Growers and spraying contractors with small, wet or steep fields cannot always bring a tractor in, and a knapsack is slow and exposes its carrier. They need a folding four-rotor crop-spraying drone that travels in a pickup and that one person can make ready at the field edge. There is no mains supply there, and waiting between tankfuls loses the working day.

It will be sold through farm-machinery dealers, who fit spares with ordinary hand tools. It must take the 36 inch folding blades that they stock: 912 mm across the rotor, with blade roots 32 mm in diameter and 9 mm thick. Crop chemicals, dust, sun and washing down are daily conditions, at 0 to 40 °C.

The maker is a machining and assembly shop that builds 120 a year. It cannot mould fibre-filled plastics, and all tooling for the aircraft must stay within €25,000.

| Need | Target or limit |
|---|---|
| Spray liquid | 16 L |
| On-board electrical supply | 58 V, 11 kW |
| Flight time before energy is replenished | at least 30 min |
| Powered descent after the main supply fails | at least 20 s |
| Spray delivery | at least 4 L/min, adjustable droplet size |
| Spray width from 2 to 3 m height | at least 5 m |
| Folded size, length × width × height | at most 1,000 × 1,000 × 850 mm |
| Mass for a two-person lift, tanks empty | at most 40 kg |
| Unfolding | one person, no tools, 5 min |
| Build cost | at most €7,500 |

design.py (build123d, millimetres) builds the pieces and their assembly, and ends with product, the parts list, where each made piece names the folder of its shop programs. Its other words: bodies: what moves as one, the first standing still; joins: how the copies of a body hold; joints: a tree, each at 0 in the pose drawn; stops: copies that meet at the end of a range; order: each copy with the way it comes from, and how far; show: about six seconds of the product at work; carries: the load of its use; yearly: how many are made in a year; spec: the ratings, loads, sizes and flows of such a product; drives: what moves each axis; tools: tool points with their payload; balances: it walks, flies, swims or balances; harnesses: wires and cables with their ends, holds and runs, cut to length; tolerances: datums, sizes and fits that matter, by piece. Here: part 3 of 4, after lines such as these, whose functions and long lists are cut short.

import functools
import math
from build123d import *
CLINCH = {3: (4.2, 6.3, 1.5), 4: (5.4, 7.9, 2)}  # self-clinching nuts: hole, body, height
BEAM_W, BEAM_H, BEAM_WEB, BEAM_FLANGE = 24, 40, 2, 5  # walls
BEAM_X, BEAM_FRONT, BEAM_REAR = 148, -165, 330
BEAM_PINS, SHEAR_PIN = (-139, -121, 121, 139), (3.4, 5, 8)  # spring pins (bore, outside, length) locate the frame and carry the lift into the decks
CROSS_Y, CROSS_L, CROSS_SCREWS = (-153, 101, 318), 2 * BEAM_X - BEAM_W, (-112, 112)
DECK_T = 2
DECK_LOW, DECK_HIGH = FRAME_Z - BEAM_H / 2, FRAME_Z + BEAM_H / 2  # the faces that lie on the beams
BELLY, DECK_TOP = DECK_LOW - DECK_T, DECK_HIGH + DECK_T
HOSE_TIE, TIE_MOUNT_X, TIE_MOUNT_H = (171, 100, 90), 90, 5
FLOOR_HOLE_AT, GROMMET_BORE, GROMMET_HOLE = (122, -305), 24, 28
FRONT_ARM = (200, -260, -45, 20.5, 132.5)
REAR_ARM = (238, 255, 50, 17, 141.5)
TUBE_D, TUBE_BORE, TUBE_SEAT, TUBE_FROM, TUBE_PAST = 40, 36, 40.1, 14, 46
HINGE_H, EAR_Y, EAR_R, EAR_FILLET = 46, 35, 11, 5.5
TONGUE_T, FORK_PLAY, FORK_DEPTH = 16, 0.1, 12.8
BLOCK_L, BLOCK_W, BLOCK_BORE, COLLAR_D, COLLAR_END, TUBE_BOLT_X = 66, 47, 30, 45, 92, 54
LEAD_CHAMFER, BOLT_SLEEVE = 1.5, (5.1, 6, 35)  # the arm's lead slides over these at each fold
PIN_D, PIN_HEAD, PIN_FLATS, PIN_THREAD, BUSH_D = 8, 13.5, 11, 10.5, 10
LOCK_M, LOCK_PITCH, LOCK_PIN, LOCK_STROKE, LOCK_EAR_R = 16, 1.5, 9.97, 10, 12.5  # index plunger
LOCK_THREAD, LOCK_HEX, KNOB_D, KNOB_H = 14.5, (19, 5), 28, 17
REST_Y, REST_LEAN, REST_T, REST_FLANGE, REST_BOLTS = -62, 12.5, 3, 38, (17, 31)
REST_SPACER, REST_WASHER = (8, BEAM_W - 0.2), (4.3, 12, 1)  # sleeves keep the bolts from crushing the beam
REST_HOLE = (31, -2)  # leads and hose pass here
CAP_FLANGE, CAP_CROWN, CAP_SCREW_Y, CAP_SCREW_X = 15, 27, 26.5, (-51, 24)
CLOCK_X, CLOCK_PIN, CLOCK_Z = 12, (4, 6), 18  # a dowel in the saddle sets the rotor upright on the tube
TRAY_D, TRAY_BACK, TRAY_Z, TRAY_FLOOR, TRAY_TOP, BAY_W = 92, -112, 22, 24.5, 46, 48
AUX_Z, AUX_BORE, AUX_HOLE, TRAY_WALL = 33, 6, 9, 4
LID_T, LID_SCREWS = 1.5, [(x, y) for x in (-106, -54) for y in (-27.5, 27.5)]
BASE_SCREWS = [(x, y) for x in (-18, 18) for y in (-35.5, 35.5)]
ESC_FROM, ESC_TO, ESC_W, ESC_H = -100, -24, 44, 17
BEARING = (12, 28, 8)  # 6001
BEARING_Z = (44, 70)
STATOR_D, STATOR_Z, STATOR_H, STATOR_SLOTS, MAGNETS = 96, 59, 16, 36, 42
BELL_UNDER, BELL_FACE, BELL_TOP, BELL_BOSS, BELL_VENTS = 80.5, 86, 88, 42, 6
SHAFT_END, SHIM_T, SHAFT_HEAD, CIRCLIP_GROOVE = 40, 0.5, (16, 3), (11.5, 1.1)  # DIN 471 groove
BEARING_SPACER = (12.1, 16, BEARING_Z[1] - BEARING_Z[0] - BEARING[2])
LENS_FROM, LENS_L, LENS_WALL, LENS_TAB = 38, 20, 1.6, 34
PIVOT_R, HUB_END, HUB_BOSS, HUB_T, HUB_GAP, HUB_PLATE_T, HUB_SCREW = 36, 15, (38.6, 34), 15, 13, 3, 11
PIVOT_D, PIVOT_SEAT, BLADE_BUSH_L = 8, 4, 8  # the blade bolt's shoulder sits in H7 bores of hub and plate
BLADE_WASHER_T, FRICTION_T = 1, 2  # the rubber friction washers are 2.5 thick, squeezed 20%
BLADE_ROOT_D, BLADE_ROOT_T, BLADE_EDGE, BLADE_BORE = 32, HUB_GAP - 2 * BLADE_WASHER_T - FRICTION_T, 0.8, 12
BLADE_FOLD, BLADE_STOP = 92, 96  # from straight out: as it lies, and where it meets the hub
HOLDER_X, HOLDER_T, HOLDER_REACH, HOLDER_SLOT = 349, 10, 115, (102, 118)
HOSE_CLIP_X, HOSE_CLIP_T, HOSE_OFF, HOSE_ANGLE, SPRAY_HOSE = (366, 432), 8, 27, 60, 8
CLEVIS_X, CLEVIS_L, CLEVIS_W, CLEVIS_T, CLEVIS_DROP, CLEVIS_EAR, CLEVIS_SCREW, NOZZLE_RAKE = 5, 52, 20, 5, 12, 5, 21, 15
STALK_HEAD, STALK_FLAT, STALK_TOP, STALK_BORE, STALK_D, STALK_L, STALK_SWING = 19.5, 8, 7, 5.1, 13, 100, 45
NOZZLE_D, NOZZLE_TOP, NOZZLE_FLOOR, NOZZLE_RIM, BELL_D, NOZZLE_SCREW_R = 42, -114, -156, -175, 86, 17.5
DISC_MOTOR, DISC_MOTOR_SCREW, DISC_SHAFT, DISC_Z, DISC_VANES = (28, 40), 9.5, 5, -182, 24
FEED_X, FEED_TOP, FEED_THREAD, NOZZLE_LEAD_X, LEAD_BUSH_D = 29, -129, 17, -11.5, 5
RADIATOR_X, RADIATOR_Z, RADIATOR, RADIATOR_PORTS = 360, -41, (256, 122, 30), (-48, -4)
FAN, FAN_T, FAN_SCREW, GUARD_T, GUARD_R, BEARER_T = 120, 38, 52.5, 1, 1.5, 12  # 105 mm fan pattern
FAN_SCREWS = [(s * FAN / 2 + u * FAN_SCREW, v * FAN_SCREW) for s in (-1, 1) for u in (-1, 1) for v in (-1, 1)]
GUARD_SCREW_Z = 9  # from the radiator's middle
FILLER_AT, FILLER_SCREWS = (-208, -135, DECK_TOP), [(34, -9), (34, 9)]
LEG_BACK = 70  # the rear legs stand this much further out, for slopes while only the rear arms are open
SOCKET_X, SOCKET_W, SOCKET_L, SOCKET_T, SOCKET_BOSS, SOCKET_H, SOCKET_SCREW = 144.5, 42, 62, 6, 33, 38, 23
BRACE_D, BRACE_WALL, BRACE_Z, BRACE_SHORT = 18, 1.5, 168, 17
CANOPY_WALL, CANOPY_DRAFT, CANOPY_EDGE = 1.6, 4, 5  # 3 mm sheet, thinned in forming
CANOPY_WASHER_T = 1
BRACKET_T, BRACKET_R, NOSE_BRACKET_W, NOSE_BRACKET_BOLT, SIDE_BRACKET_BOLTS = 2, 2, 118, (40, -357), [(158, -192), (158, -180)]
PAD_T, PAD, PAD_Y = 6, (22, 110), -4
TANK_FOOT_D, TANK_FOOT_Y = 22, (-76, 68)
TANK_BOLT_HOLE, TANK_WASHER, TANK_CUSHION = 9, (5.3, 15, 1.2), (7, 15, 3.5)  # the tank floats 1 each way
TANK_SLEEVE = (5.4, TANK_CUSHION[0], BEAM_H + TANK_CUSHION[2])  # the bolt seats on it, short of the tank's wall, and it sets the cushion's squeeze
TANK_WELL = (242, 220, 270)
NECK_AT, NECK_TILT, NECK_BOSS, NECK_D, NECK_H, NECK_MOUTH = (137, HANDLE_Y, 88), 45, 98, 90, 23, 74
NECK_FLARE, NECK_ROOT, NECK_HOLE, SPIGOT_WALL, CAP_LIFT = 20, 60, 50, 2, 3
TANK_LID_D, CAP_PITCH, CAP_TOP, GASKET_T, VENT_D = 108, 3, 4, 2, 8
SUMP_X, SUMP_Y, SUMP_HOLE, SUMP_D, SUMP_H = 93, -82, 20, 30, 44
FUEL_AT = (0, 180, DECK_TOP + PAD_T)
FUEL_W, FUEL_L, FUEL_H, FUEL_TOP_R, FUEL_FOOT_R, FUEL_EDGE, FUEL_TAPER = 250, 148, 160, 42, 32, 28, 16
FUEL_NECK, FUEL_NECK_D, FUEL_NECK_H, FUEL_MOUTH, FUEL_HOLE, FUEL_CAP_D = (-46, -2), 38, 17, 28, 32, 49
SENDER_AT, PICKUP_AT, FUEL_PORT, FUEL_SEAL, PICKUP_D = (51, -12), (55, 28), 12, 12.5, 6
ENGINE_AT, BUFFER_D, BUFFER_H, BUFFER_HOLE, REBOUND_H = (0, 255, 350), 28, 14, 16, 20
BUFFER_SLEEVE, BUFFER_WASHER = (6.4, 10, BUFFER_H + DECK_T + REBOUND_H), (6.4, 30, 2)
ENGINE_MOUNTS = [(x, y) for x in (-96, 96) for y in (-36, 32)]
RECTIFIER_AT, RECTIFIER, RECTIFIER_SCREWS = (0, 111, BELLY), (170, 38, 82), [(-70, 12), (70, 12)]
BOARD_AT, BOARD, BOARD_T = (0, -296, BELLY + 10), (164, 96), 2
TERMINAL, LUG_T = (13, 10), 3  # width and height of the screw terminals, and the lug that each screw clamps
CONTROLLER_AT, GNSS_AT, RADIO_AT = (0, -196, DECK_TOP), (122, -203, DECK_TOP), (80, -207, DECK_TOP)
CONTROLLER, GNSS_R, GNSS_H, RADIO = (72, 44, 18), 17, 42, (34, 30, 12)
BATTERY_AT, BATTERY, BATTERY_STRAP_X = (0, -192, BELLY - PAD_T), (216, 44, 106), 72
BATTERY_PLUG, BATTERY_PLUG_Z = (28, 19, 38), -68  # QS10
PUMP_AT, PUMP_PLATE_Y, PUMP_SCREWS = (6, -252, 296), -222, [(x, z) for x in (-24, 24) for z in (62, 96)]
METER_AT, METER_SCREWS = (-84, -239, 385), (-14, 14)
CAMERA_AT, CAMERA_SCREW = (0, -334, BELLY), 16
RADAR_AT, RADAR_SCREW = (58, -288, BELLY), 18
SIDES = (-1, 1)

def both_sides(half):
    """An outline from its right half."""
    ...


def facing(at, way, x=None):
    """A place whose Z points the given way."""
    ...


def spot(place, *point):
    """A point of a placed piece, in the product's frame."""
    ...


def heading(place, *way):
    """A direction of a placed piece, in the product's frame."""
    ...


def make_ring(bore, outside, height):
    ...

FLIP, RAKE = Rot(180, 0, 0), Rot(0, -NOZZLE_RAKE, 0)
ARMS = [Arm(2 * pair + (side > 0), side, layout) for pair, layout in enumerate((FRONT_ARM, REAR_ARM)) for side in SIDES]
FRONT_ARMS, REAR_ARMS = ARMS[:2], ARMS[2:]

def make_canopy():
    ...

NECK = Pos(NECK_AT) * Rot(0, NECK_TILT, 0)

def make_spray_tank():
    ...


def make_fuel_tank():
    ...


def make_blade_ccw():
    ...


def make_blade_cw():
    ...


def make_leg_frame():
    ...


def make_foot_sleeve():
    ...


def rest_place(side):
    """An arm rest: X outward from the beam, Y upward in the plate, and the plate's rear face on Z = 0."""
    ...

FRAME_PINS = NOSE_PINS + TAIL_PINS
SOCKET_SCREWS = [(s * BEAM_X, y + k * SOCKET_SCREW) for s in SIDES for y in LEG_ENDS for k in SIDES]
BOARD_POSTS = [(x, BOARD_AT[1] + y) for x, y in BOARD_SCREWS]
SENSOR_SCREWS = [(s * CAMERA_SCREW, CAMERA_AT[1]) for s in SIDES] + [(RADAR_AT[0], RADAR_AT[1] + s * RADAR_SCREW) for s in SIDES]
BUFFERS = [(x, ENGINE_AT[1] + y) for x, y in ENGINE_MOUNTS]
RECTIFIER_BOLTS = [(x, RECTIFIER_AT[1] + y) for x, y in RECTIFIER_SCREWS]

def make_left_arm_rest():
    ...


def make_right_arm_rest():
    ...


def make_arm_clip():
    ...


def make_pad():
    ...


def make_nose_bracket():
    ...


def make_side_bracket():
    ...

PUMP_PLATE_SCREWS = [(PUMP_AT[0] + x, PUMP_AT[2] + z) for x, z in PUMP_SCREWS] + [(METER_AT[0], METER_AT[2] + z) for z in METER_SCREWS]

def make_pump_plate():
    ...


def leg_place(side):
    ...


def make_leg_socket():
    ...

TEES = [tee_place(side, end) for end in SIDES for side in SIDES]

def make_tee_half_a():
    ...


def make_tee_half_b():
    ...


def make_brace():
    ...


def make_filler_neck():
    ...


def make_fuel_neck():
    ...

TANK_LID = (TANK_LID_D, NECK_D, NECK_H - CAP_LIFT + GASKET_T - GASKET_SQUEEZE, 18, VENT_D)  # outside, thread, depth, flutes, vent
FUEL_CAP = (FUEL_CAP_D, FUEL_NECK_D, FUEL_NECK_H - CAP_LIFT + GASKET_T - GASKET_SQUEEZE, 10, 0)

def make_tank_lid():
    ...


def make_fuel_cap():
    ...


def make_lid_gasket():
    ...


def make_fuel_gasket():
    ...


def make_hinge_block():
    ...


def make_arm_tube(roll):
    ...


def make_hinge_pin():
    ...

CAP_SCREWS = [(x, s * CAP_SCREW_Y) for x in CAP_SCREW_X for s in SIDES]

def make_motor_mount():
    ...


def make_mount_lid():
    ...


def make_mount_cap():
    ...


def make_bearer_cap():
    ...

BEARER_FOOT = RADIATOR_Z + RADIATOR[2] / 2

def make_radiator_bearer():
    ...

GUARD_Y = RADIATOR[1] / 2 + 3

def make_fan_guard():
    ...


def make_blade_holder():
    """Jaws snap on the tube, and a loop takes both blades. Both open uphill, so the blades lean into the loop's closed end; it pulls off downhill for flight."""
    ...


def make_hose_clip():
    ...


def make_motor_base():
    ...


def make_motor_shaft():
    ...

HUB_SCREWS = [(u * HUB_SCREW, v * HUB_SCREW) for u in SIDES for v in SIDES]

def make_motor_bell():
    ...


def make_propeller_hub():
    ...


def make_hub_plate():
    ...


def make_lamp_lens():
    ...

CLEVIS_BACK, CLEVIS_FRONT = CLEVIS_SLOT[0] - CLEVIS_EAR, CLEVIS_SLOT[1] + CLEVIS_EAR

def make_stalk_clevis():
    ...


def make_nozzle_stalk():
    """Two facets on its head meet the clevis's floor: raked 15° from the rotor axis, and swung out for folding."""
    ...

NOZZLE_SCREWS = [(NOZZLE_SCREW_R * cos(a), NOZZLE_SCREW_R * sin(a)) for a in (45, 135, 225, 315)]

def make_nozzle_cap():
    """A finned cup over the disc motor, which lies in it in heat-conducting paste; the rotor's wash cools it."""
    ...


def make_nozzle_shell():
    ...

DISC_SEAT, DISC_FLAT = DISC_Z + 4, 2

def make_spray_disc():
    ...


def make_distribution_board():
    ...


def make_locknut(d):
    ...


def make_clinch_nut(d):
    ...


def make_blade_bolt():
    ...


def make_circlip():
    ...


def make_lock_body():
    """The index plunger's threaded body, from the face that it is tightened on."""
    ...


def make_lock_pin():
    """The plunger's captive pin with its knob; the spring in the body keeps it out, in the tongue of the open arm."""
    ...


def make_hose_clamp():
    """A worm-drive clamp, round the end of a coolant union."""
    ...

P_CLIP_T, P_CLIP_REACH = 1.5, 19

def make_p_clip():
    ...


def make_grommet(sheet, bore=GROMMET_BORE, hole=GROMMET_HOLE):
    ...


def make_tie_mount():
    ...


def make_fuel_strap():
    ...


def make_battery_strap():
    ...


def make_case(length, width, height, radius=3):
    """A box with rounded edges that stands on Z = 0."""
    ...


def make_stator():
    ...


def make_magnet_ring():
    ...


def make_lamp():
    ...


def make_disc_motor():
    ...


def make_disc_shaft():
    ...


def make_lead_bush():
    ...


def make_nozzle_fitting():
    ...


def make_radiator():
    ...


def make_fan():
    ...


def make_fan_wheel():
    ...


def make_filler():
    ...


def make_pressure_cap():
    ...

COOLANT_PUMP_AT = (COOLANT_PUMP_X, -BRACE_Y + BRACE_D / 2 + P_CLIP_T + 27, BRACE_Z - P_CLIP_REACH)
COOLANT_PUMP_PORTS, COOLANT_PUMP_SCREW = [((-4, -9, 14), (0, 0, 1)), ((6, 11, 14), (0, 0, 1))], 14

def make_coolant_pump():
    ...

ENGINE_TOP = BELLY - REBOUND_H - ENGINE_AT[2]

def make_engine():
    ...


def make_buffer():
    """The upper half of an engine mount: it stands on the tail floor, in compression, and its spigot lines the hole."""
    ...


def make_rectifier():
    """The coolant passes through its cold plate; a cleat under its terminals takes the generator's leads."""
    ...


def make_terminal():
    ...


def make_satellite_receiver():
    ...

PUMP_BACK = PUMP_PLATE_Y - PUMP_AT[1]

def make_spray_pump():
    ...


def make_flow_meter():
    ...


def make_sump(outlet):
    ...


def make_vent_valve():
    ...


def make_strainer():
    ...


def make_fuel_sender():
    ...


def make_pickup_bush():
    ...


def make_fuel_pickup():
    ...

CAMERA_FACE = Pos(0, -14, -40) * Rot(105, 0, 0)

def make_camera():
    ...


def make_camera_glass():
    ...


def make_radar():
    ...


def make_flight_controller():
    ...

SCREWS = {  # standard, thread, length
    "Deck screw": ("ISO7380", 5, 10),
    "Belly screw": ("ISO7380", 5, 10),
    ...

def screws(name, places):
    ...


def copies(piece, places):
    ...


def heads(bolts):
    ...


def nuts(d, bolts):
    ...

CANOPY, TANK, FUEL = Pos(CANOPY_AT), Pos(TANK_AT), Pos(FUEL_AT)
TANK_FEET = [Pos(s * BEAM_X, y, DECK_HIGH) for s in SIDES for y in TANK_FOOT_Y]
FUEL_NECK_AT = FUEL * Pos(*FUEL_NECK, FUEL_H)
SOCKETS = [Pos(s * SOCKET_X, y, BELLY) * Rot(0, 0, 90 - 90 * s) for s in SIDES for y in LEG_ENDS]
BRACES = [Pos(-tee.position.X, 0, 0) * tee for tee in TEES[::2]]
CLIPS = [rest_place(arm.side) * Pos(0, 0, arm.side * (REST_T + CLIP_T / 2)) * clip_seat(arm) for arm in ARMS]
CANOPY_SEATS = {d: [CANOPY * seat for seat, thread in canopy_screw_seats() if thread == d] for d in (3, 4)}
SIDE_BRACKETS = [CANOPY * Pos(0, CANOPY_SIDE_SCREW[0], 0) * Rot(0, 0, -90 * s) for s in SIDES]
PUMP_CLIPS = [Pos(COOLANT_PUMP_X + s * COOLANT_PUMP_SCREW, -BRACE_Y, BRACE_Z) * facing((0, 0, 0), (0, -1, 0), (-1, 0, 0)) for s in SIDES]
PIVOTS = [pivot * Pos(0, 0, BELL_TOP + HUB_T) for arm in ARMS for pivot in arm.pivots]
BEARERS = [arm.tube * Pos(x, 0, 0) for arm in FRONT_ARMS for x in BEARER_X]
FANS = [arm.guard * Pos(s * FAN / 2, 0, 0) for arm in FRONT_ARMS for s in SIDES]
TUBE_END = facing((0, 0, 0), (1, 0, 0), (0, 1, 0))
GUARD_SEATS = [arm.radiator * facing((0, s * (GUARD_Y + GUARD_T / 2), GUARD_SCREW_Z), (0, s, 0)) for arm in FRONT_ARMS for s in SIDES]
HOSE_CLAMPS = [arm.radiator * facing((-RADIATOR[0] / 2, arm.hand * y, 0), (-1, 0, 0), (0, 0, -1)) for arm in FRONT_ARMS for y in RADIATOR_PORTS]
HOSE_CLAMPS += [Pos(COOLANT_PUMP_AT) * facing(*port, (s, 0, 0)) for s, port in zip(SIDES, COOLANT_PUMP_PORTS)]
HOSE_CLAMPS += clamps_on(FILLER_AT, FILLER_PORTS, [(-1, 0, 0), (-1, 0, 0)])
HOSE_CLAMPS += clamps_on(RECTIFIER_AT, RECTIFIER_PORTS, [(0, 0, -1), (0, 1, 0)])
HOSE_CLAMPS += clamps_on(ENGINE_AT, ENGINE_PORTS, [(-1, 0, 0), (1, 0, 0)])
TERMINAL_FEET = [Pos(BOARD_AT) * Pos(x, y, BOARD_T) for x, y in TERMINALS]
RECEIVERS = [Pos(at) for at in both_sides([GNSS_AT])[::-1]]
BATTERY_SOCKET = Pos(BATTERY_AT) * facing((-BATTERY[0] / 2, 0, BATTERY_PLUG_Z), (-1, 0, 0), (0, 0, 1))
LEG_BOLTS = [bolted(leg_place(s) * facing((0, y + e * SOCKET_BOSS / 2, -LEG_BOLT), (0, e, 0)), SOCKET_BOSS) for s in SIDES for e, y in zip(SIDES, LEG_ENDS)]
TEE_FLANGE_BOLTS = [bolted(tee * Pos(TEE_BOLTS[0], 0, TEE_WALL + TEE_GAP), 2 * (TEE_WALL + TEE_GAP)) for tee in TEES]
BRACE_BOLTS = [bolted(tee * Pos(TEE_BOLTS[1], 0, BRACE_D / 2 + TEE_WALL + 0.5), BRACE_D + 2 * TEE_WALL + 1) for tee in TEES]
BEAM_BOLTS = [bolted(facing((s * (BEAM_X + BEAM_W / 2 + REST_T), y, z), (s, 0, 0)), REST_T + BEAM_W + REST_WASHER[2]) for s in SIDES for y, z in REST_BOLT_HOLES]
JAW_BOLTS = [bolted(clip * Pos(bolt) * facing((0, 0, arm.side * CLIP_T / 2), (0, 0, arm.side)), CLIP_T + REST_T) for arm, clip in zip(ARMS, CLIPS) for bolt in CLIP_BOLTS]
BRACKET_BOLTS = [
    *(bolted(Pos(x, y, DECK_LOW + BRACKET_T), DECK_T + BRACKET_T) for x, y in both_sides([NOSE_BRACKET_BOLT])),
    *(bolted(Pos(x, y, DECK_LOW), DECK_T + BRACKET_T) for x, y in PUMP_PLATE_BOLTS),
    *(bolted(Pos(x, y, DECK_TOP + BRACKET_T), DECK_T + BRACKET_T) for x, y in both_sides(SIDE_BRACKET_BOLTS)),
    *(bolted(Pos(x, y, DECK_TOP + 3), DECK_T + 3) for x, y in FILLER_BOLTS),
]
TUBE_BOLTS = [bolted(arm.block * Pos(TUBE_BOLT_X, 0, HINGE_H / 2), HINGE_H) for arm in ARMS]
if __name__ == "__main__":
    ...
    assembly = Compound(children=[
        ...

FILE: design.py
        *copies(make_ring(*SHEAR_PIN), [Pos(x, y, z) for z in (BELLY, DECK_TOP - SHEAR_PIN[2]) for x, y in FRAME_PINS]),  # Shear pin
        rest_place(-1) * make_left_arm_rest(),  # Left arm rest-1
        rest_place(1) * make_right_arm_rest(),  # Right arm rest-1
        *screws("Rest bolt", heads(BEAM_BOLTS)),  # Rest bolt
        *copies(make_ring(4.3, *REST_SPACER), [head * Pos(0, 0, -REST_T) * FLIP for head in heads(BEAM_BOLTS)]),  # Rest spacer
        *copies(make_ring(*REST_WASHER), [head * Pos(0, 0, -REST_T - BEAM_W) * FLIP for head in heads(BEAM_BOLTS)]),  # Rest washer
        *nuts(4, BEAM_BOLTS),  # Rest nut
        *copies(make_grommet(REST_T), [rest_place(s) * Pos(*REST_HOLE, REST_T * min(s, 0)) for s in SIDES]),  # Rest grommet
        *copies(make_arm_clip(), CLIPS),  # Arm clip
        *screws("Clip bolt", heads(JAW_BOLTS)),  # Clip bolt
        *nuts(4, JAW_BOLTS),  # Clip nut
        *copies(make_leg_socket(), SOCKETS),  # Leg socket
        *screws("Socket screw", [Pos(x, y, BELLY - SOCKET_T) * FLIP for x, y in SOCKET_SCREWS]),  # Socket screw
        *copies(make_leg_frame(), [leg_place(s) for s in SIDES]),  # Leg frame
        *copies(make_foot_sleeve(), [leg_place(s) * Pos(0, back, 0) * Rot(0, 0, turn) for s in SIDES for back, turn in ((0, 0), (LEG_BACK, 180))]),  # Foot sleeve
        *screws("Leg bolt", heads(LEG_BOLTS)),  # Leg bolt
        *nuts(4, LEG_BOLTS),  # Leg nut
        *copies(make_brace(), BRACES),  # Brace
        *copies(make_tee_half_a(), TEES),  # Tee half A
        *copies(make_tee_half_b(), TEES),  # Tee half B
        *screws("Tee bolt", heads(TEE_FLANGE_BOLTS)),  # Tee bolt
        *screws("Brace bolt", heads(BRACE_BOLTS)),  # Brace bolt
        *nuts(4, TEE_FLANGE_BOLTS + BRACE_BOLTS),  # Tee nut
        *copies(make_hinge_block(), [arm.block * Rot(90 - 90 * arm.hand, 0, 0) for arm in ARMS]),  # Hinge block
        *copies(make_ring(PIN_D, BUSH_D, TONGUE_T / 2), [arm.pin * Pos(0, 0, z) for arm in ARMS for z in (-TONGUE_T / 2, 0)]),  # Hinge bush
        *copies(make_hinge_pin(), [arm.pin * Pos(0, 0, HINGE_H / 2) for arm in ARMS]),  # Hinge pin
        *copies(make_ring(6.4, 12, 1.6), [arm.pin * Pos(0, 0, -HINGE_H / 2) * FLIP for arm in ARMS]),  # Hinge washer
        *copies(make_locknut(6), [arm.pin * Pos(0, 0, -HINGE_H / 2 - 1.6) * FLIP for arm in ARMS]),  # Hinge nut
        *copies(make_lock_body(), [arm.lock for arm in ARMS]),  # Lock body
        *copies(make_lock_pin(), [arm.lock for arm in ARMS]),  # Lock pin
        *copies(make_arm_tube(FRONT_ARM[3]), [arm.tube for arm in FRONT_ARMS]),  # Front tube
        *copies(make_arm_tube(REAR_ARM[3]), [arm.tube for arm in REAR_ARMS]),  # Rear tube
        *screws("Tube bolt", heads(TUBE_BOLTS)),  # Tube bolt
        *nuts(5, TUBE_BOLTS),  # Tube nut
        *copies(make_ring(*BOLT_SLEEVE), [arm.block * Pos(TUBE_BOLT_X, 0, -BOLT_SLEEVE[2] / 2) for arm in ARMS]),  # Bolt sleeve
        *copies(make_motor_mount(), [arm.pod for arm in ARMS]),  # Motor mount
        *copies(make_ring(2.4, *CLOCK_PIN), [arm.pod * Pos(CLOCK_X, 0, CLOCK_Z) for arm in ARMS]),  # Mount dowel
        *copies(make_grommet(TRAY_WALL, AUX_BORE, AUX_HOLE), [arm.pod * Pos(TRAY_BACK, 0, AUX_Z) * TUBE_END for arm in ARMS]),  # Mount grommet
        *copies(make_mount_cap(), [arm.pod for arm in ARMS]),  # Mount cap
        *screws("Cap screw", [arm.pod * Pos(x, y, -CAP_FLANGE) * FLIP for arm in ARMS for x, y in CAP_SCREWS]),  # Cap screw
        *copies(make_case(ESC_TO - ESC_FROM, ESC_W, ESC_H, 2), [arm.pod * Pos((ESC_FROM + ESC_TO) / 2, 0, TRAY_FLOOR) for arm in ARMS]),  # Speed controller
        *copies(make_mount_lid(), [arm.pod * Pos(0, 0, TRAY_TOP) for arm in ARMS]),  # Mount lid
        *screws("Lid screw", [arm.pod * Pos(x, y, TRAY_TOP + LID_T) for arm in ARMS for x, y in LID_SCREWS]),  # Lid screw
        *copies(make_lamp(), [arm.pod * Pos(TUBE_PAST, 0, 0) * TUBE_END for arm in ARMS]),  # Lamp
        *copies(make_lamp_lens(), [arm.pod * Pos(LENS_FROM, 0, 0) * TUBE_END for arm in ARMS]),  # Lamp lens
        *copies(make_motor_base(), [arm.pod for arm in ARMS]),  # Motor base
        *screws("Motor screw", [arm.pod * Pos(x, y, TRAY_Z) * FLIP for arm in ARMS for x, y in BASE_SCREWS]),  # Motor screw
        *copies(make_stator(), [arm.pod for arm in ARMS]),  # Stator
        *copies(make_ring(17.2, BEARING[1], BEARING[2]), [arm.pod * Pos(0, 0, z) for arm in ARMS for z in BEARING_Z]),  # Bearing outer ring
        *copies(make_ring(BEARING[0], 17.1, BEARING[2]), [arm.pod * Pos(0, 0, z) for arm in ARMS for z in BEARING_Z]),  # Bearing inner ring
        *copies(make_ring(*BEARING_SPACER), [arm.pod * Pos(0, 0, BEARING_Z[0] + BEARING[2]) for arm in ARMS]),  # Bearing spacer
        *copies(make_motor_shaft(), [arm.hub for arm in ARMS]),  # Motor shaft
        *copies(make_ring(12.1, 17, SHIM_T), [arm.hub * Pos(0, 0, BEARING_Z[0] - SHIM_T) for arm in ARMS]),  # Shim
        *copies(make_circlip(), [arm.hub * Pos(0, 0, BEARING_Z[0] - SHIM_T - 1) for arm in ARMS]),  # Circlip
        *copies(make_motor_bell(), [arm.hub for arm in ARMS]),  # Motor bell
        *copies(make_magnet_ring(), [arm.hub for arm in ARMS]),  # Magnet ring
        *copies(make_propeller_hub(), [arm.hub * Pos(0, 0, BELL_TOP) for arm in ARMS]),  # Propeller hub
        *copies(make_hub_plate(), [arm.hub * Pos(0, 0, BELL_TOP + HUB_T + HUB_GAP) for arm in ARMS]),  # Hub plate
        *screws("Hub screw", [arm.hub * Pos(x, y, BELL_TOP + HUB_T + HUB_GAP + HUB_PLATE_T) for arm in ARMS for x, y in HUB_SCREWS]),  # Hub screw
        *copies(make_blade_cw(), [place for arm in ARMS if arm.hand > 0 for place in arm.blades]),  # Blade CW
        *copies(make_blade_ccw(), [place for arm in ARMS if arm.hand < 0 for place in arm.blades]),  # Blade CCW
        *copies(make_blade_bolt(), [pivot * Pos(0, 0, -PIVOT_SEAT) for pivot in PIVOTS]),  # Blade bolt
        *copies(make_ring(PIVOT_D + 0.02, BLADE_BORE + 0.04, BLADE_BUSH_L), [place * Pos(0, 0, -BLADE_BUSH_L / 2) for arm in ARMS for place in arm.blades]),  # Blade bush
        *copies(make_ring(8.4, 30, BLADE_WASHER_T), [pivot * Pos(0, 0, z) for pivot in PIVOTS for z in (0, BLADE_WASHER_T + BLADE_ROOT_T)]),  # Blade washer
        *copies(make_ring(8.4, 20, FRICTION_T), [pivot * Pos(0, 0, HUB_GAP - FRICTION_T) for pivot in PIVOTS]),  # Blade friction washer
        *copies(make_radiator_bearer(), BEARERS),  # Radiator bearer
        *copies(make_bearer_cap(), [place * FLIP for place in BEARERS]),  # Bearer cap
        *screws("Bearer cap screw", [place * Pos(0, s * CAP_SCREW_Y, CAP_FLANGE) for place in BEARERS for s in SIDES]),  # Bearer cap screw
        *screws("Bearer screw", [place * Pos(0, s * FAN_SCREW, BEARER_FOOT + 6) for place in BEARERS for s in SIDES]),  # Bearer screw
        *copies(make_radiator(), [arm.radiator * Rot(90 - 90 * arm.hand, 0, 0) for arm in FRONT_ARMS]),  # Radiator
        *copies(make_hose_clamp(), HOSE_CLAMPS),  # Hose clamp
        *copies(make_fan(), FANS),  # Fan
        *copies(make_fan_wheel(), FANS),  # Fan wheel
        *copies(make_fan_guard(), [arm.guard for arm in FRONT_ARMS]),  # Fan guard
        *screws("Fan screw", [arm.guard * Pos(x, y, -GUARD_T) * FLIP for arm in FRONT_ARMS for x, y in FAN_SCREWS]),  # Fan screw
        *screws("Guard screw", GUARD_SEATS),  # Guard screw
        *copies(make_blade_holder(), [arm.across(HOLDER_X + HOLDER_T / 2, 0) for arm in REAR_ARMS]),  # Blade holder
        *copies(make_hose_clip(), [arm.across(x, HOSE_CLIP_T) for arm in REAR_ARMS for x in HOSE_CLIP_X]),  # Hose clip
        *copies(make_stalk_clevis(), [arm.clevis for arm in REAR_ARMS]),  # Stalk clevis
        *screws("Clevis screw", [arm.clevis * Pos(s * CLEVIS_SCREW, 0, CLEVIS_DROP) * FLIP for arm in REAR_ARMS for s in SIDES]),  # Clevis screw
        *copies(make_nozzle_stalk(), [arm.nozzle * Rot(0, 0, 90 - 90 * arm.hand) for arm in REAR_ARMS]),  # Nozzle stalk
        *copies(make_ring(5.3, 14, FRICTION_T), [arm.knuckle * facing((STALK_FLAT / 2, 0, 0), (1, 0, 0)) for arm in REAR_ARMS]),  # Stalk friction washer
        *screws("Stalk bolt", [arm.knuckle * facing((CLEVIS_BACK, 0, 0), (-1, 0, 0)) for arm in REAR_ARMS]),  # Stalk bolt
        *copies(make_nozzle_cap(), [arm.nozzle for arm in REAR_ARMS]),  # Nozzle cap
        *copies(make_lead_bush(), [arm.nozzle * Pos(NOZZLE_LEAD_X, 0, NOZZLE_TOP + 4) for arm in REAR_ARMS]),  # Lead bush
        *copies(make_nozzle_shell(), [arm.nozzle for arm in REAR_ARMS]),  # Nozzle shell
        *copies(make_nozzle_fitting(), [arm.nozzle * Pos(FEED_X, 0, FEED_TOP) for arm in REAR_ARMS]),  # Nozzle fitting
        *screws("Nozzle screw", [arm.nozzle * Pos(x, y, NOZZLE_FLOOR - 3) * FLIP for arm in REAR_ARMS for x, y in NOZZLE_SCREWS]),  # Nozzle screw
        *copies(make_disc_motor(), [arm.nozzle * Pos(0, 0, NOZZLE_FLOOR) for arm in REAR_ARMS]),  # Disc motor
        *copies(make_disc_shaft(), [arm.nozzle * Pos(0, 0, NOZZLE_FLOOR) for arm in REAR_ARMS]),  # Disc motor shaft
        *screws("Disc motor screw", [arm.nozzle * Pos(0, s * DISC_MOTOR_SCREW, NOZZLE_FLOOR - 3) * FLIP for arm in REAR_ARMS for s in SIDES]),  # Disc motor screw
        *copies(make_spray_disc(), [arm.nozzle for arm in REAR_ARMS]),  # Spray disc
        *screws("Disc screw", [arm.nozzle * Pos(0, 0, DISC_Z) * FLIP for arm in REAR_ARMS]),  # Disc screw
        Pos(ENGINE_AT) * make_engine(),  # Engine-1
        *copies(make_buffer(), [Pos(x, y, DECK_LOW) for x, y in BUFFERS]),  # Engine buffer
        *copies(make_ring(BUFFER_SLEEVE[1], BUFFER_D - 4, REBOUND_H), [Pos(x, y, BELLY - REBOUND_H) for x, y in BUFFERS]),  # Rebound buffer
        *copies(make_ring(*BUFFER_SLEEVE), [Pos(x, y, BELLY - REBOUND_H) for x, y in BUFFERS]),  # Buffer sleeve
        *copies(make_ring(*BUFFER_WASHER), [Pos(x, y, DECK_LOW + BUFFER_H) for x, y in BUFFERS]),  # Buffer washer
        *screws("Buffer screw", [Pos(x, y, DECK_LOW + BUFFER_H + BUFFER_WASHER[2]) for x, y in BUFFERS]),  # Buffer screw
        Pos(RECTIFIER_AT) * make_rectifier(),  # Rectifier-1
        *screws("Rectifier screw", [Pos(x, y, DECK_LOW) for x, y in RECTIFIER_BOLTS]),  # Rectifier screw
        Pos(FILLER_AT) * make_filler(),  # Coolant filler-1
        Pos(FILLER_AT) * make_pressure_cap(),  # Pressure cap-1
        Pos(COOLANT_PUMP_AT) * make_coolant_pump(),  # Coolant pump-1
        *copies(make_p_clip(), PUMP_CLIPS),  # Pump clip
        *screws("Pump clip screw", [clip * Pos(0, P_CLIP_REACH, P_CLIP_T - BRACE_D / 2) for clip in PUMP_CLIPS]),  # Pump clip screw
        Pos(0, 0, BELLY) * make_pump_plate(),  # Pump plate-1
        Pos(PUMP_AT) * make_spray_pump(),  # Spray pump-1
        Pos(METER_AT) * make_flow_meter(),  # Flow meter-1
        *screws("Pump screw", [facing((x, PUMP_PLATE_Y + BRACKET_T, z), (0, 1, 0)) for x, z in PUMP_PLATE_SCREWS]),  # Pump screw
        Pos(CAMERA_AT) * make_camera(),  # Camera-1
        *copies(make_camera_glass(), [Pos(CAMERA_AT) * CAMERA_FACE * Pos(x, 0, 0) for x in (-30, 0, 30)]),  # Camera glass
        Pos(RADAR_AT) * make_radar(),  # Radar-1
        *screws("Sensor screw", [Pos(x, y, DECK_LOW) for x, y in SENSOR_SCREWS]),  # Sensor screw
        *copies(make_ring(3, CLINCH[3][0], BOARD_AT[2] - BELLY), [Pos(x, y, BELLY) for x, y in BOARD_POSTS]),  # Standoff
        Pos(BOARD_AT) * make_distribution_board(),  # Distribution board-1
        *screws("Board screw", [Pos(x, y, BOARD_AT[2] + BOARD_T) for x, y in BOARD_POSTS]),  # Board screw
        *copies(make_terminal(), TERMINAL_FEET),  # Bus terminal
        *screws("Terminal screw", [foot * Pos(0, 0, TERMINAL[1] + LUG_T) for foot in TERMINAL_FEET]),  # Terminal screw
        *copies(make_grommet(DECK_T), [Pos(x, y, BELLY) for x, y in both_sides([FLOOR_HOLE_AT])]),  # Floor grommet
        *copies(make_tie_mount(), [Pos(s * TIE_MOUNT_X, CROSS_Y[0], BELLY) * FLIP for s in SIDES]),  # Tie mount
        Pos(CONTROLLER_AT) * make_flight_controller(),  # Flight controller-1
        *copies(make_satellite_receiver(), RECEIVERS),  # Satellite receiver
        Pos(RADIO_AT) * make_case(*RADIO, 2),  # Radio receiver-1
        Pos(BATTERY_AT) * FLIP * make_case(*BATTERY, 4),  # Battery-1
        BATTERY_SOCKET * make_case(*BATTERY_PLUG[::-1]),  # Battery plug-1
        *copies(make_battery_strap(), [Pos(BATTERY_AT) * Pos(s * BATTERY_STRAP_X, 0, 0) for s in SIDES]),  # Battery strap
        *copies(make_pad(), [*(Pos(s * BEAM_X, PAD_Y, DECK_HIGH) for s in SIDES), *(Pos(0, FUEL_AT[1] + e * 32, DECK_TOP) * Rot(0, 0, 90) for e in SIDES), Pos(BATTERY_AT) * Rot(0, 0, 90)]),  # Pad
        TANK * make_spray_tank(),  # Spray tank-1
        *copies(make_ring(5, TANK_FOOT_D, PAD_T), TANK_FEET),  # Tank foot
        *copies(make_ring(*TANK_SLEEVE), [foot * FLIP for foot in TANK_FEET]),  # Tank sleeve
        *copies(make_ring(*TANK_CUSHION), [foot * Pos(0, 0, -BEAM_H) * FLIP for foot in TANK_FEET]),  # Tank cushion
        *copies(make_ring(*TANK_WASHER), [foot * Pos(0, 0, -BEAM_H - TANK_CUSHION[2]) * FLIP for foot in TANK_FEET]),  # Tank washer
        *screws("Tank bolt", [foot * Pos(0, 0, -BEAM_H - TANK_CUSHION[2] - TANK_WASHER[2]) * FLIP for foot in TANK_FEET]),  # Tank bolt

        TANK * NECK * make_filler_neck(),  # Filler neck-1
        TANK * NECK * make_strainer(),  # Strainer-1
        TANK * NECK * Pos(0, 0, CAP_LIFT) * make_tank_lid(),  # Tank lid-1
        TANK * NECK * Pos(0, 0, CAP_LIFT + TANK_LID[2] + CAP_TOP) * make_vent_valve(),  # Vent valve-1
        TANK * NECK * Pos(0, 0, NECK_H) * make_lid_gasket(),  # Lid gasket-1
        TANK * Pos(SUMP_X, SUMP_Y, -TANK_WELL[2]) * make_sump(True),  # Tank outlet-1
        TANK * Pos(-SUMP_X, SUMP_Y, -TANK_WELL[2]) * make_sump(False),  # Tank drain-1
        FUEL * make_fuel_tank(),  # Fuel tank-1
        FUEL_NECK_AT * make_fuel_neck(),  # Fuel neck-1
        FUEL_NECK_AT * Pos(0, 0, CAP_LIFT) * make_fuel_cap(),  # Fuel cap-1
        FUEL_NECK_AT * Pos(0, 0, FUEL_NECK_H) * make_fuel_gasket(),  # Fuel gasket-1
        FUEL * Pos(*SENDER_AT, FUEL_H) * make_fuel_sender(),  # Fuel sender-1
        FUEL * Pos(*PICKUP_AT, FUEL_H) * make_pickup_bush(),  # Pickup bush-1
        FUEL * Pos(*PICKUP_AT, FUEL_H) * make_fuel_pickup(),  # Fuel pickup-1
        FUEL * make_fuel_strap(),  # Fuel strap-1
        CANOPY * make_nose_bracket(),  # Nose bracket-1
        *copies(make_side_bracket(), SIDE_BRACKETS),  # Side bracket
        *screws("Bracket bolt", heads(BRACKET_BOLTS)),  # Bracket bolt
        *nuts(4, BRACKET_BOLTS),  # Bracket nut
        *copies(make_clinch_nut(4), [seat * FLIP * Pos(0, 0, CANOPY_WALL + BRACKET_T) for seat in CANOPY_SEATS[4]]),  # Clinch nut
        *copies(make_clinch_nut(3), [seat * FLIP * Pos(0, 0, CANOPY_WALL + BRACKET_T) for seat in CANOPY_SEATS[3]]),  # Small clinch nut
        CANOPY * make_canopy(),  # Canopy-1
        *copies(make_ring(4, 8, CANOPY_WASHER_T), CANOPY_SEATS[4]),  # Canopy washer
        *copies(make_ring(3, 6, CANOPY_WASHER_T), CANOPY_SEATS[3]),  # Small canopy washer
        *screws("Canopy screw", [seat * Pos(0, 0, CANOPY_WASHER_T) for seat in CANOPY_SEATS[4]]),  # Canopy screw
        *screws("Small canopy screw", [seat * Pos(0, 0, CANOPY_WASHER_T) for seat in CANOPY_SEATS[3]]),  # Small canopy screw
    ])


# Bill of materials

ALLOY, HARD_ALLOY, SHEET, STAINLESS = "aluminium 6061-T6", "aluminium 7075-T6", "aluminium 5052-H32", "stainless steel 316"
SHAFT_STEEL, SHAFT_HRC = "stainless steel 420", 50
URETHANE, URETHANE_GRADE = "TPU", "polyether, 55 Shore D"
ANODISED, BLACK, WHITE = "#1a1a1c anodised", "#1c1c1e plastic", "#f1f0ea plastic"


def thread(male, d, pitch, start, end):
    return {"male": male, "d": d, "pitch": pitch, "from": list(start), "to": list(end)}


def tapped(d, mouths, inward):
    pitch = {3: 0.5, 4: 0.7, 5: 0.8, 6: 1}[d]
    return [thread(False, d, pitch, mouth, Vector(mouth) + Vector(inward)) for mouth in mouths]


def unit(name, material, finish, grams, **more):
    return {"bought": name, "material": material, "finish": finish, "grams": grams, **more}


def radiator_threads(side):
    on_face = tapped(4, [(x, y, side * RADIATOR[2] / 2) for x, y in FAN_SCREWS], (0, 0, -9 * side))
    return on_face + tapped(4, [(0, side * (GUARD_Y - GUARD_T / 2), s * GUARD_SCREW_Z) for s in SIDES], (0, -9 * side, 0))


def root_of(arm):
    return f"{arm.name.capitalize()} root"


MADE = {
    (ALLOY, ANODISED): [
        *("Side beam", "Cross beam", "Leg socket", "Leg frame", "Brace", "Hinge block", "Motor mount", "Mount cap", "Motor base", "Motor bell"),
        *("Radiator bearer", "Bearer cap", "Stalk clevis", "Nozzle stalk", "Nozzle cap", *map(root_of, ARMS)),
    ],
    (HARD_ALLOY, ANODISED): ["Nose floor", "Nose bridge", "Tail floor", "Tail deck", "Propeller hub", "Hub plate"],
    (SHEET, ANODISED): ["Left arm rest", "Right arm rest", "Mount lid", "Fan guard", "Pump plate", "Nose bracket", "Side bracket"],
    (STAINLESS, "stainless steel"): ["Hinge pin"],
    (SHAFT_STEEL, "stainless steel"): ["Motor shaft"],
    ("PA12", BLACK): ["Tee half A", "Tee half B", "Nozzle shell", "Spray disc"],
    ("acetal (POM)", BLACK): ["Tank lid", "Fuel cap"],
    ("HDPE", WHITE): ["Spray tank", "Fuel tank", "Filler neck", "Fuel neck"],
    ("ASA", "#f2e205 plastic"): ["Canopy"],
    ("PC", "clear"): ["Lamp lens"],
    ("rubber EPDM", "black rubber"): ["Hose clip", "Pad", "Lid gasket"],
    (URETHANE, "black rubber"): ["Arm clip", "Blade holder"],
    ("rubber NBR", "black rubber"): ["Fuel gasket"],
    ("FR4", "green"): ["Distribution board"],
}
MADE_THREADS = {
    "Nozzle stalk": [thread(True, 8, 1.25, (0, 0, -STALK_L - 2), (0, 0, -STALK_L - 12))],
    "Nozzle cap": [thread(False, 8, 1.25, (0, 0, -STALK_L), (0, 0, NOZZLE_TOP))],
    "Filler neck": [thread(True, NECK_D, CAP_PITCH, (0, 0, 0), (0, 0, NECK_H))],
    "Tank lid": [thread(False, NECK_D, CAP_PITCH, (0, 0, 0), (0, 0, TANK_LID[2] - 5))],
    "Fuel neck": [thread(True, FUEL_NECK_D, CAP_PITCH, (0, 0, 0), (0, 0, FUEL_NECK_H))],
    "Fuel cap": [thread(False, FUEL_NECK_D, CAP_PITCH, (0, 0, 0), (0, 0, FUEL_CAP[2] - 5))],
    **{root_of(arm): [thread(False, LOCK_M, LOCK_PITCH, *(spot(Rot(arm.roll, 0, 0), 0, -arm.hand * EAR_Y, -z / 2) for z in (HINGE_H, TONGUE_T)))] for arm in ARMS},
}
DISC_DRIVE = "sealed brushless motor 28 x 40 with driver, 58 V 200 W, 14000 rpm"
LOCK_UNIT = "stainless index plunger M16 x 1.5, hardened pin 10, stroke 10, spring 15 to 35 N, with rest position"
BATTERY_UNIT = "lithium-polymer battery 14S 51.8 V 6 Ah 60C with 250 A fuse, protection and thermistor, and QS10 anti-spark plug, 180 A, 300 A for 30 s"
LIFT_MOTOR = "frameless brushless outrunner motor, stator 96 x 16 and 42-pole magnet ring, 90 rpm/V, 58 V 2.2 kW, 5 kW peak"
FAN_UNIT = "axial fan 120 x 120 x 38 with brushless motor, 12 V 9 W, IP55"
FILLER_UNIT = "coolant filler pot with 1.1 bar pressure cap"
CAMERA_UNIT = "pilot's camera with two lamps, 12 V 6 W"
ARM_TUBE = "carbon-fibre tube 40 x 36, cut and drilled to order"

PIECES = {
    **{
        name: {"folder": name.lower().replace(" ", "_"), "material": material, "finish": finish, **({"threads": MADE_THREADS[name]} if name in MADE_THREADS else {})}
        for (material, finish), names in MADE.items()
        for name in names
    },
    **{name: {"bought": f"{standard} M{d}x{length}", "finish": "stainless steel"} for name, (standard, d, length) in SCREWS.items()},
    **{f"{name} nut": {"bought": f"ISO10511 M{d}", "finish": "stainless steel"} for name, d in dict(Rest=4, Clip=4, Leg=4, Tee=4, Bracket=4, Tube=5, Hinge=6).items()},
    "Clinch nut": {"bought": "CLINCH M4"},
    "Small clinch nut": {"bought": "CLINCH M3"},
    "Standoff": {"bought": "STANDOFF M3x10"},
    "Hinge washer": {"bought": "ISO7089 M6", "finish": "stainless steel"},
    "Blade friction washer": unit("EPDM washer 8.4 x 20 x 2.5, drawn squeezed", "rubber EPDM", "black rubber", 0.7),
    "Stalk friction washer": unit("EPDM washer 5.3 x 14 x 2.5, drawn squeezed", "rubber EPDM", "black rubber", 0.4),
    "Bearing outer ring": {"bought": "BEARING 6001"},
    "Bearing inner ring": {"bought": "BEARING 6001"},
    "Shim": unit("shim ring 12 x 17 x 0.5", "stainless steel", "stainless steel", 0.4),  # chosen from 0.3 to 0.7 to close the stack
    "Circlip": unit("shaft circlip DIN 471 12 x 1, groove 11.5 x 1.1", "spring steel", "blackened steel", 0.5),
    "Blade bolt": unit("shoulder screw 8 x 20, M6, ISO 7379, 12.9, zinc flake", "alloy steel 12.9", "blackened steel", 15, threads=[thread(True, 6, 1, (0, 0, -2.6), (0, 0, -11))]),
    "Blade washer": unit("PTFE thrust washer 8.4 x 30 x 1", "PTFE", "black plastic", 1.4),
    "Hinge bush": unit("wrapped composite bush 8 x 10 x 8", "mild steel strip with sintered bronze and PTFE lining", "tin-plated steel", 1.7),
    "Front tube": unit(ARM_TUBE + ", front", "carbon fibre", BLACK, 220),
    "Rear tube": unit(ARM_TUBE + ", rear", "carbon fibre", BLACK, 220),
    **{f"Blade {way}": unit(f"blade of a 36 inch folding propeller, {way}, carbon-filled nylon, sold in balanced pairs", "PA6 with 30% carbon fibre", "#2b2b2e plastic", 120) for way in ("CW", "CCW")},
    "Foot sleeve": unit("rubber landing-gear sleeve 25 x 32 x 95", "rubber", "black rubber", 32),
    "Rest grommet": unit("rubber grommet, bore 24, hole 28, for 3 mm sheet", "rubber", "black rubber", 2),
    "Floor grommet": unit("rubber grommet, bore 24, hole 28, for 2 mm sheet", "rubber", "black rubber", 2),
    "Mount grommet": unit("rubber grommet, bore 6, hole 9, for 4 mm wall", "rubber", "black rubber", 0.6),
    "Canopy washer": unit("EPDM washer 4 x 8 x 1", "rubber EPDM", "black rubber", 0.1),
    "Small canopy washer": unit("EPDM washer 3 x 6 x 1", "rubber EPDM", "black rubber", 0.05),
    "Lead bush": unit("rubber cable grommet, push-in, bore 3.8, hole 5", "rubber", "black rubber", 0.2),
    "Lock body": unit(LOCK_UNIT, "stainless steel", "blackened steel", 24, threads=[thread(True, LOCK_M, LOCK_PITCH, (0, 0, 0), (0, 0, LOCK_THREAD))]),
    "Lock pin": unit(LOCK_UNIT, "stainless steel 420", "blackened steel", 28),
    "Shear pin": unit("spring pin 5 x 8, ISO 8752, stainless", "stainless spring steel 301", "stainless steel", 0.7),
    "Mount dowel": unit("spring pin 4 x 6, ISO 8752, stainless", "stainless spring steel 301", "stainless steel", 0.4),
    "Bolt sleeve": unit("PTFE sleeving 5.1 x 6, cut to 35", "PTFE", "white plastic", 0.6),
    "Bearing spacer": unit("aluminium bearing spacer 12.1 x 16 x 18", "aluminium", "aluminium", 4.2),
    "Blade bush": unit("sintered bronze bush 8 x 12 x 8, ISO 2795", "sintered bronze", "bronze", 3.4),
    "Hose clamp": unit("worm-drive hose clamp 12 to 20, 8 wide", "stainless steel", "stainless steel", 7),
    "Tank washer": unit("large washer M5, ISO 7093", "stainless steel", "stainless steel", 1.4),
    "Tank cushion": unit("EPDM washer 7 x 15 x 4, drawn squeezed", "rubber EPDM", "black rubber", 0.7),
    "Tank sleeve": unit("stainless round spacer M5 x 43.5, plain, outside 7, cut to order", "stainless steel", "stainless steel", 5.4),
    "Bus terminal": unit("board-mount power terminal M6, 13 x 13, 250 A, tinned brass", "brass", "tin-plated steel", 13, threads=tapped(6, [(0, 0, TERMINAL[1])], (0, 0, -TERMINAL[1]))),
    "Rest spacer": unit("aluminium round spacer M4 x 23.8, plain, outside 8, cut to order", "aluminium", "aluminium", 2.3),
    "Rest washer": unit("large washer M4, ISO 7093", "stainless steel", "stainless steel", 0.8),
    "Tie mount": unit("self-adhesive cable tie mount 25 x 25", "PA6", BLACK, 1.7),
    "Pump clip": unit("nylon P-clip 18 mm, 12 wide, M5, black", "PA6", BLACK, 2.2, flexible=True),
    "Engine buffer": unit("NBR rubber mount bush 28 x 14 with spigot 16, bore 10, 45 Shore A, drawn squeezed", "rubber NBR", "black rubber", 9),
    "Rebound buffer": unit("NBR rubber rebound ring 10 x 24 x 22, 45 Shore A, drawn squeezed", "rubber NBR", "black rubber", 10),
    "Buffer sleeve": unit("stainless round spacer M6 x 36, plain, outside 10", "stainless steel", "stainless steel", 13),
    "Buffer washer": unit("mudguard washer 6.4 x 30 x 2", "stainless steel", "stainless steel", 10.5),  # wider than the floor's hole: it holds the engine if the rubber fails
    "Battery strap": unit("hook-and-loop webbing band 25 mm", "fabric", "black fabric", 8),
    "Fuel strap": unit("webbing band 25 mm with buckle", "fabric", "black fabric", 22),
    "Stator": unit(LIFT_MOTOR, "electrical steel and copper", "copper", 470),
    "Magnet ring": unit(LIFT_MOTOR, "steel and NdFeB", "black paint", 180),
    "Speed controller": unit("potted motor controller 58 V 120 A, 100 V switches, CAN, with outlets of 12 V 3 A and, fused, 58 V 5 A", "aluminium and potting", BLACK, 120),
    "Lamp": unit("LED position lamp 36 mm, 12 V 1 W", "aluminium", "white plastic", 12),
    "Disc motor": unit(DISC_DRIVE, "aluminium and copper", "aluminium", 80, threads=tapped(3, [(0, s * DISC_MOTOR_SCREW, 0) for s in SIDES], (0, 0, 7))),
    "Disc motor shaft": unit(DISC_DRIVE, "stainless steel", "stainless steel", 7, threads=tapped(3, [(0, 0, DISC_SEAT - NOZZLE_FLOOR)], (0, 0, 8))),
    "Nozzle fitting": unit("push-in fitting M6 x 17 for 8 mm hose, with 0.3 bar anti-drip check valve", "stainless steel", "blackened steel", 14, threads=[thread(True, 6, -1, (0, 0, 0), (0, 0, -FEED_THREAD))]),
    "Radiator": unit("aluminium radiator for two 120 mm fans", "aluminium", "black paint", 380, threads=[t for s in SIDES for t in radiator_threads(s)]),
    "Fan": unit(FAN_UNIT, "PBT", BLACK, 150),
    "Fan wheel": unit(FAN_UNIT, "PBT", BLACK, 60),
    "Coolant filler": unit(FILLER_UNIT, "aluminium", "#b5383c paint", 120),
    "Pressure cap": unit(FILLER_UNIT, "stainless steel", "stainless steel", 70),
    "Coolant pump": unit("brushless coolant pump 24 V 15 W", "PPS", BLACK, 230, threads=tapped(5, [(s * COOLANT_PUMP_SCREW, -27, 0) for s in SIDES], (0, 10, 0))),
    "Engine": unit("water-cooled fuel-injected two-stroke twin with 11.5 kW starter-generator, crank sensor, fuel pump and silencers", "aluminium", "dark grey paint", 9000, threads=tapped(6, [(x, y, ENGINE_TOP) for x, y in ENGINE_MOUNTS], (0, 0, -20))),
    "Rectifier": unit("water-cooled rectifier and engine controller, 58 V 200 A, fused, limits the bus to 62 V", "aluminium", "black paint", 700, threads=tapped(5, [(x, y, 0) for x, y in RECTIFIER_SCREWS], (0, 0, -11))),
    "Battery": unit(BATTERY_UNIT, "lithium polymer", BLACK, 2100),
    "Battery plug": unit(BATTERY_UNIT, "PA6", BLACK, 40),
    "Spray pump": unit("brushless diaphragm pump 58 V 60 W, 5 L/min", "PP and aluminium", "#303032 plastic", 390, threads=tapped(4, [(x, PUMP_BACK, z) for x, z in PUMP_SCREWS], (0, -10, 0))),
    "Flow meter": unit("turbine flow meter with twin outlet, 12 V", "acetal", BLACK, 45, threads=tapped(4, [(0, PUMP_PLATE_Y - METER_AT[1], z) for z in METER_SCREWS], (0, -10, 0))),
    "Tank outlet": unit("spin-weld tank outlet with strainer and hose tail", "HDPE", BLACK, 24),
    "Tank foot": unit("spin-weld tank boss 22 x 6 with M5 brass insert", "HDPE", WHITE, 4, threads=tapped(5, [(0, 0, 0)], (0, 0, PAD_T))),
    "Vent valve": unit("push-in EPDM breather and safety valve, opens both ways at 0.01 bar", "rubber EPDM", "black rubber", 1.5),
    "Strainer": unit("basket strainer for a 74 mm filler", "PP", WHITE, 11),
    "Tank drain": unit("spin-weld tank drain with plug", "HDPE", BLACK, 22),
    "Fuel sender": unit("float fuel gauge with push-in NBR seal", "rubber NBR and acetal", BLACK, 18),
    "Fuel pickup": unit("fuel pickup pipe with filter and breather", "stainless steel", "stainless steel", 45),
    "Pickup bush": unit("NBR tank bush, bore 6, hole 12, for 3 mm wall", "rubber NBR", "black rubber", 1),
    "Camera": unit(CAMERA_UNIT, "ABS", BLACK, 85, threads=tapped(3, [(s * CAMERA_SCREW, 0, 0) for s in SIDES], (0, 0, -8))),
    "Camera glass": unit(CAMERA_UNIT, "glass", "chrome", 1),
    "Radar": unit("terrain radar 24 GHz, CAN, 12 V 1.5 W", "ABS", BLACK, 70, threads=tapped(3, [(0, s * RADAR_SCREW, 0) for s in SIDES], (0, 0, -8))),
    "Flight controller": unit("agricultural flight controller with two diode-coupled supply inputs, 12 V 4 W", "aluminium", "dark grey paint", 90),
    "Satellite receiver": unit("RTK GNSS receiver with helix antenna, one of a heading pair, 5 V", "ABS", BLACK, 40),
    "Radio receiver": unit("radio control and video link 2.4 GHz, 5 V", "ABS", BLACK, 25),
}


def of(name, k, each=1):
    """The k-th set of copies of a piece."""
    return [f"{name}-{k * each + n + 1}" for n in range(each)]


def one(name, k):
    return f"{name}-{k + 1}"


def put(names, way, travel=40, **more):
    return {"put": [names] if isinstance(names, str) else names, "from": list(way), "travel": travel, **more}


def group(name, first, *steps):
    return {"group": name, "steps": [{"put": [first]}, *steps]}


def joint(name, kind, on, place, axis=(0, 0, 1), **more):
    return {"name": name, "type": kind, "on": on, "moves": name, "at": spot(place, 0, 0, 0), "axis": heading(place, *axis), **more}


ABOVE, BELOW = (0, 0, 1), (0, 0, -1)
HOLDER_OFF = 450  # taken clear of the rotor
OPEN = {f"{arm.name} arm": arm.fold for arm in REAR_ARMS + FRONT_ARMS}
FREED = {f"{arm.name} holder": HOLDER_OFF for arm in REAR_ARMS}
PULLED = {f"{arm.name} lock": LOCK_STROKE for arm in ARMS}
SPREAD = {f"{arm.name} blade {n}": BLADE_FOLD for arm in ARMS for n in (1, 2)}
BODIES, JOINS, JOINTS, STOPS, DRIVES = {"frame": []}, [], [], [], []


def tube_of(arm):
    return one("Front tube" if arm.front else "Rear tube", arm.index % 2)


def blades_of(arm):
    return of("Blade CW" if arm.hand > 0 else "Blade CCW", arm.index // 2, 2)


def through_bolts(bolt, nut, bolts, which, nut_from=0):
    """The steps that put in bolts and their nuts."""
    return [step for k in which for step in (put(one(bolt, k), heading(bolts[k][0], *ABOVE), SCREWS[bolt][2] + 3), put(one(nut, nut_from + k), heading(bolts[k][1], *ABOVE), 10))]


def fit_rotor(arm):
    """Lists one motor and propeller, and gives the steps that fit each."""
    k, rotor, up, down = arm.index, f"{arm.name} rotor", heading(arm.pod, *ABOVE), heading(arm.pod, *BELOW)
    base, stator, shaft, bell, ring, clip, hub, plate = (one(name, k) for name in ("Motor base", "Stator", "Motor shaft", "Motor bell", "Magnet ring", "Circlip", "Propeller hub", "Hub plate"))
    outer, inner, washers, springs = of("Bearing outer ring", k, 2), of("Bearing inner ring", k, 2), of("Blade washer", k, 4), of("Blade friction washer", k, 2)
    BODIES[f"{arm.name} arm"] += [base, stator, *outer, *of("Motor screw", k, 4)]
    bushes, spacer = of("Blade bush", k, 2), one("Bearing spacer", k)
    BODIES[rotor] = [one("Shim", k), spacer, shaft, bell, ring, clip, hub, plate, *inner, *washers, *springs, *of("Hub screw", k, 4), *of("Blade bolt", k, 2)]
    JOINS.extend([[stator, base, "glue"], [ring, bell, "glue"], [shaft, bell, "press"], [clip, shaft, "snap"], *([o, base, "press"] for o in outer), *([i, shaft, "glue"] for i in inner)])
    JOINTS.append(joint(rotor, "hinge", f"{arm.name} arm", arm.pod * Pos(0, 0, STATOR_Z), after={**PULLED, **OPEN, **FREED, **SPREAD}))
    # Full, at 58 kg, it hovers on 5.9 N m at 3030 rpm, and sprayed out on 4.3 N m; 10.3 N m at 4000 rpm lift 1.7 times its full weight.
    DRIVES.append({"joint": rotor, "by": [stator, ring], "rated": 6, "peak": 11, "speed": 24000})
    for n, (blade, place, way) in enumerate(zip(blades_of(arm), arm.blades, (-1, 1))):
        name = f"{arm.name} blade {n + 1}"
        BODIES[name] = [blade, bushes[n]]
        JOINS.append([bushes[n], blade, "press"])
        JOINTS.append(joint(name, "hinge", rotor, place, (0, 0, way), range=[0, BLADE_FOLD + BLADE_STOP], after={**PULLED, **OPEN, **FREED}, holds_by=[washers[2 * n + 1], blade]))
    # The bell is balanced with its ring and shaft before it is fitted; each hub takes one pair of blades.
    motor = [
        group(f"{arm.name} bell", bell, put(shaft, up, 60), put(ring, down)),
        group(f"{arm.name} motor", base, put([outer[0], inner[0]], down), put(spacer, up), put([outer[1], inner[1]], up), put(stator, up), put(f"@{arm.name} bell", up, 60), put(one("Shim", k), down, 10), put(clip, down, 10)),
        put(f"@{arm.name} motor", up),
        put(of("Motor screw", k, 4), down),
    ]
    propeller = [
        *(group(f"bushed {blade}", blade, put(bush, up, 15)) for blade, bush in zip(blades_of(arm), bushes)),
        group(f"{arm.name} propeller", hub, put(washers[::2], up), *(put(f"@bushed {b}", up) for b in blades_of(arm)[:: arm.hand]), put(washers[1::2], up), put(springs, up), put(plate, up), put(of("Blade bolt", k, 2), up)),
        put(f"@{arm.name} propeller", up, 20),
        put(of("Hub screw", k, 4), up),
    ]
    return motor, propeller


def fit_radiator(arm):
    k, up, down = arm.index, heading(arm.pod, *ABOVE), heading(arm.pod, *BELOW)
    bearers, caps, fans, wheels = (of(name, k, 2) for name in ("Radiator bearer", "Bearer cap", "Fan", "Fan wheel"))
    BODIES[f"{arm.name} arm"] += [one("Radiator", k), one("Fan guard", k), *bearers, *caps, *fans, *of("Bearer screw", k, 4), *of("Bearer cap screw", k, 4), *of("Fan screw", k, 8), *of("Guard screw", k, 2), *of("Hose clamp", k, 2)]
    JOINS.extend([clamp, one("Radiator", k), "clamp"] for clamp in of("Hose clamp", k, 2))
    JOINS.extend([cap, tube_of(arm), "clamp"] for cap in caps)
    for n, wheel in enumerate(wheels):
        name = f"{arm.name} fan {n + 1}"
        BODIES[name] = [wheel]
        JOINTS.append(joint(name, "hinge", f"{arm.name} arm", FANS[2 * k + n] * Pos(0, 0, FAN_T / 2)))
        DRIVES.append({"joint": name, "by": [fans[n], wheel], "rated": 0.015, "peak": 0.03, "speed": 19200})
    flanks = [put(one("Guard screw", n), heading(GUARD_SEATS[n], *ABOVE), 15) for n in (2 * k, 2 * k + 1)]
    return [
        group(f"{arm.name} radiator", one("Radiator", k), put(of("Hose clamp", k, 2), heading(arm.pod, -1, 0, 0), 15), *(put(list(pair), down) for pair in zip(fans, wheels)), put(one("Fan guard", k), down, 80), put(of("Fan screw", k, 8), down, 50), *flanks, put(bearers, up), put(of("Bearer screw", k, 4), up)),
        put(f"@{arm.name} radiator", down),
        put(caps, up),
        put(of("Bearer cap screw", k, 4), up),
    ]


def fit_nozzle(arm):
    k, body, up, down = arm.index - 2, f"{arm.name} arm", heading(arm.nozzle, *ABOVE), heading(arm.nozzle, *BELOW)
    clevis, stalk, spring, cap, shell, motor, shaft, disc, holder = (one(name, k) for name in ("Stalk clevis", "Nozzle stalk", "Stalk friction washer", "Nozzle cap", "Nozzle shell", "Disc motor", "Disc motor shaft", "Spray disc", "Blade holder"))
    BODIES[body] += [clevis, spring, one("Stalk bolt", k), *of("Clevis screw", k, 2), *of("Hose clip", k, 2)]
    BODIES[f"{arm.name} nozzle"] = [stalk, cap, shell, motor, one("Nozzle fitting", k), one("Lead bush", k), *of("Nozzle screw", k, 4), *of("Disc motor screw", k, 2)]
    BODIES[f"{arm.name} disc"] = [shaft, disc, one("Disc screw", k)]
    BODIES[f"{arm.name} holder"] = [holder]
    JOINS.append([one("Lead bush", k), cap, "press"])
    JOINS.extend([clip, tube_of(arm), "press"] for clip in of("Hose clip", k, 2))
    JOINTS.append(joint(f"{arm.name} nozzle", "hinge", body, arm.knuckle, (arm.hand, 0, 0), range=[arm.swing - STALK_SWING, arm.swing], after={body: arm.fold}, holds_by=[spring, stalk]))
    JOINTS.append(joint(f"{arm.name} disc", "hinge", f"{arm.name} nozzle", arm.nozzle * Pos(0, 0, NOZZLE_FLOOR)))
    JOINTS.append(joint(f"{arm.name} holder", "slide", body, arm.tube * Pos(HOLDER_X, 0, 0), (0, -arm.hand, 0), range=[0, HOLDER_OFF], comes_out=True, holds_by=[holder, tube_of(arm)]))
    STOPS.append({"joint": f"{arm.name} nozzle", "at": arm.swing, "between": [stalk, clevis]})
    # Half of the pump's 5 L/min, flung from the rim at 14000 rpm, takes 0.108 N m.
    DRIVES.append({"joint": f"{arm.name} disc", "by": [motor, shaft], "rated": 0.12, "peak": 0.2, "speed": 84000})
    under = heading(arm.pod, *BELOW)
    return [
        group(f"{arm.name} head", shell, put(one("Nozzle fitting", k), up), put([motor, shaft], up, 60), put(of("Disc motor screw", k, 2), down), put(cap, up, 50), put(one("Lead bush", k), up), put(of("Nozzle screw", k, 4), down), put(disc, down), put(one("Disc screw", k), down), put(stalk, up)),
        put(clevis, under),
        put(of("Clevis screw", k, 2), under, 15),
        put(f"@{arm.name} head", heading(arm.knuckle, *BELOW)),
        put(spring, heading(arm.knuckle, 0, arm.hand, 0), 20),
        put(one("Stalk bolt", k), heading(arm.knuckle, -1, 0, 0), 20),
    ]
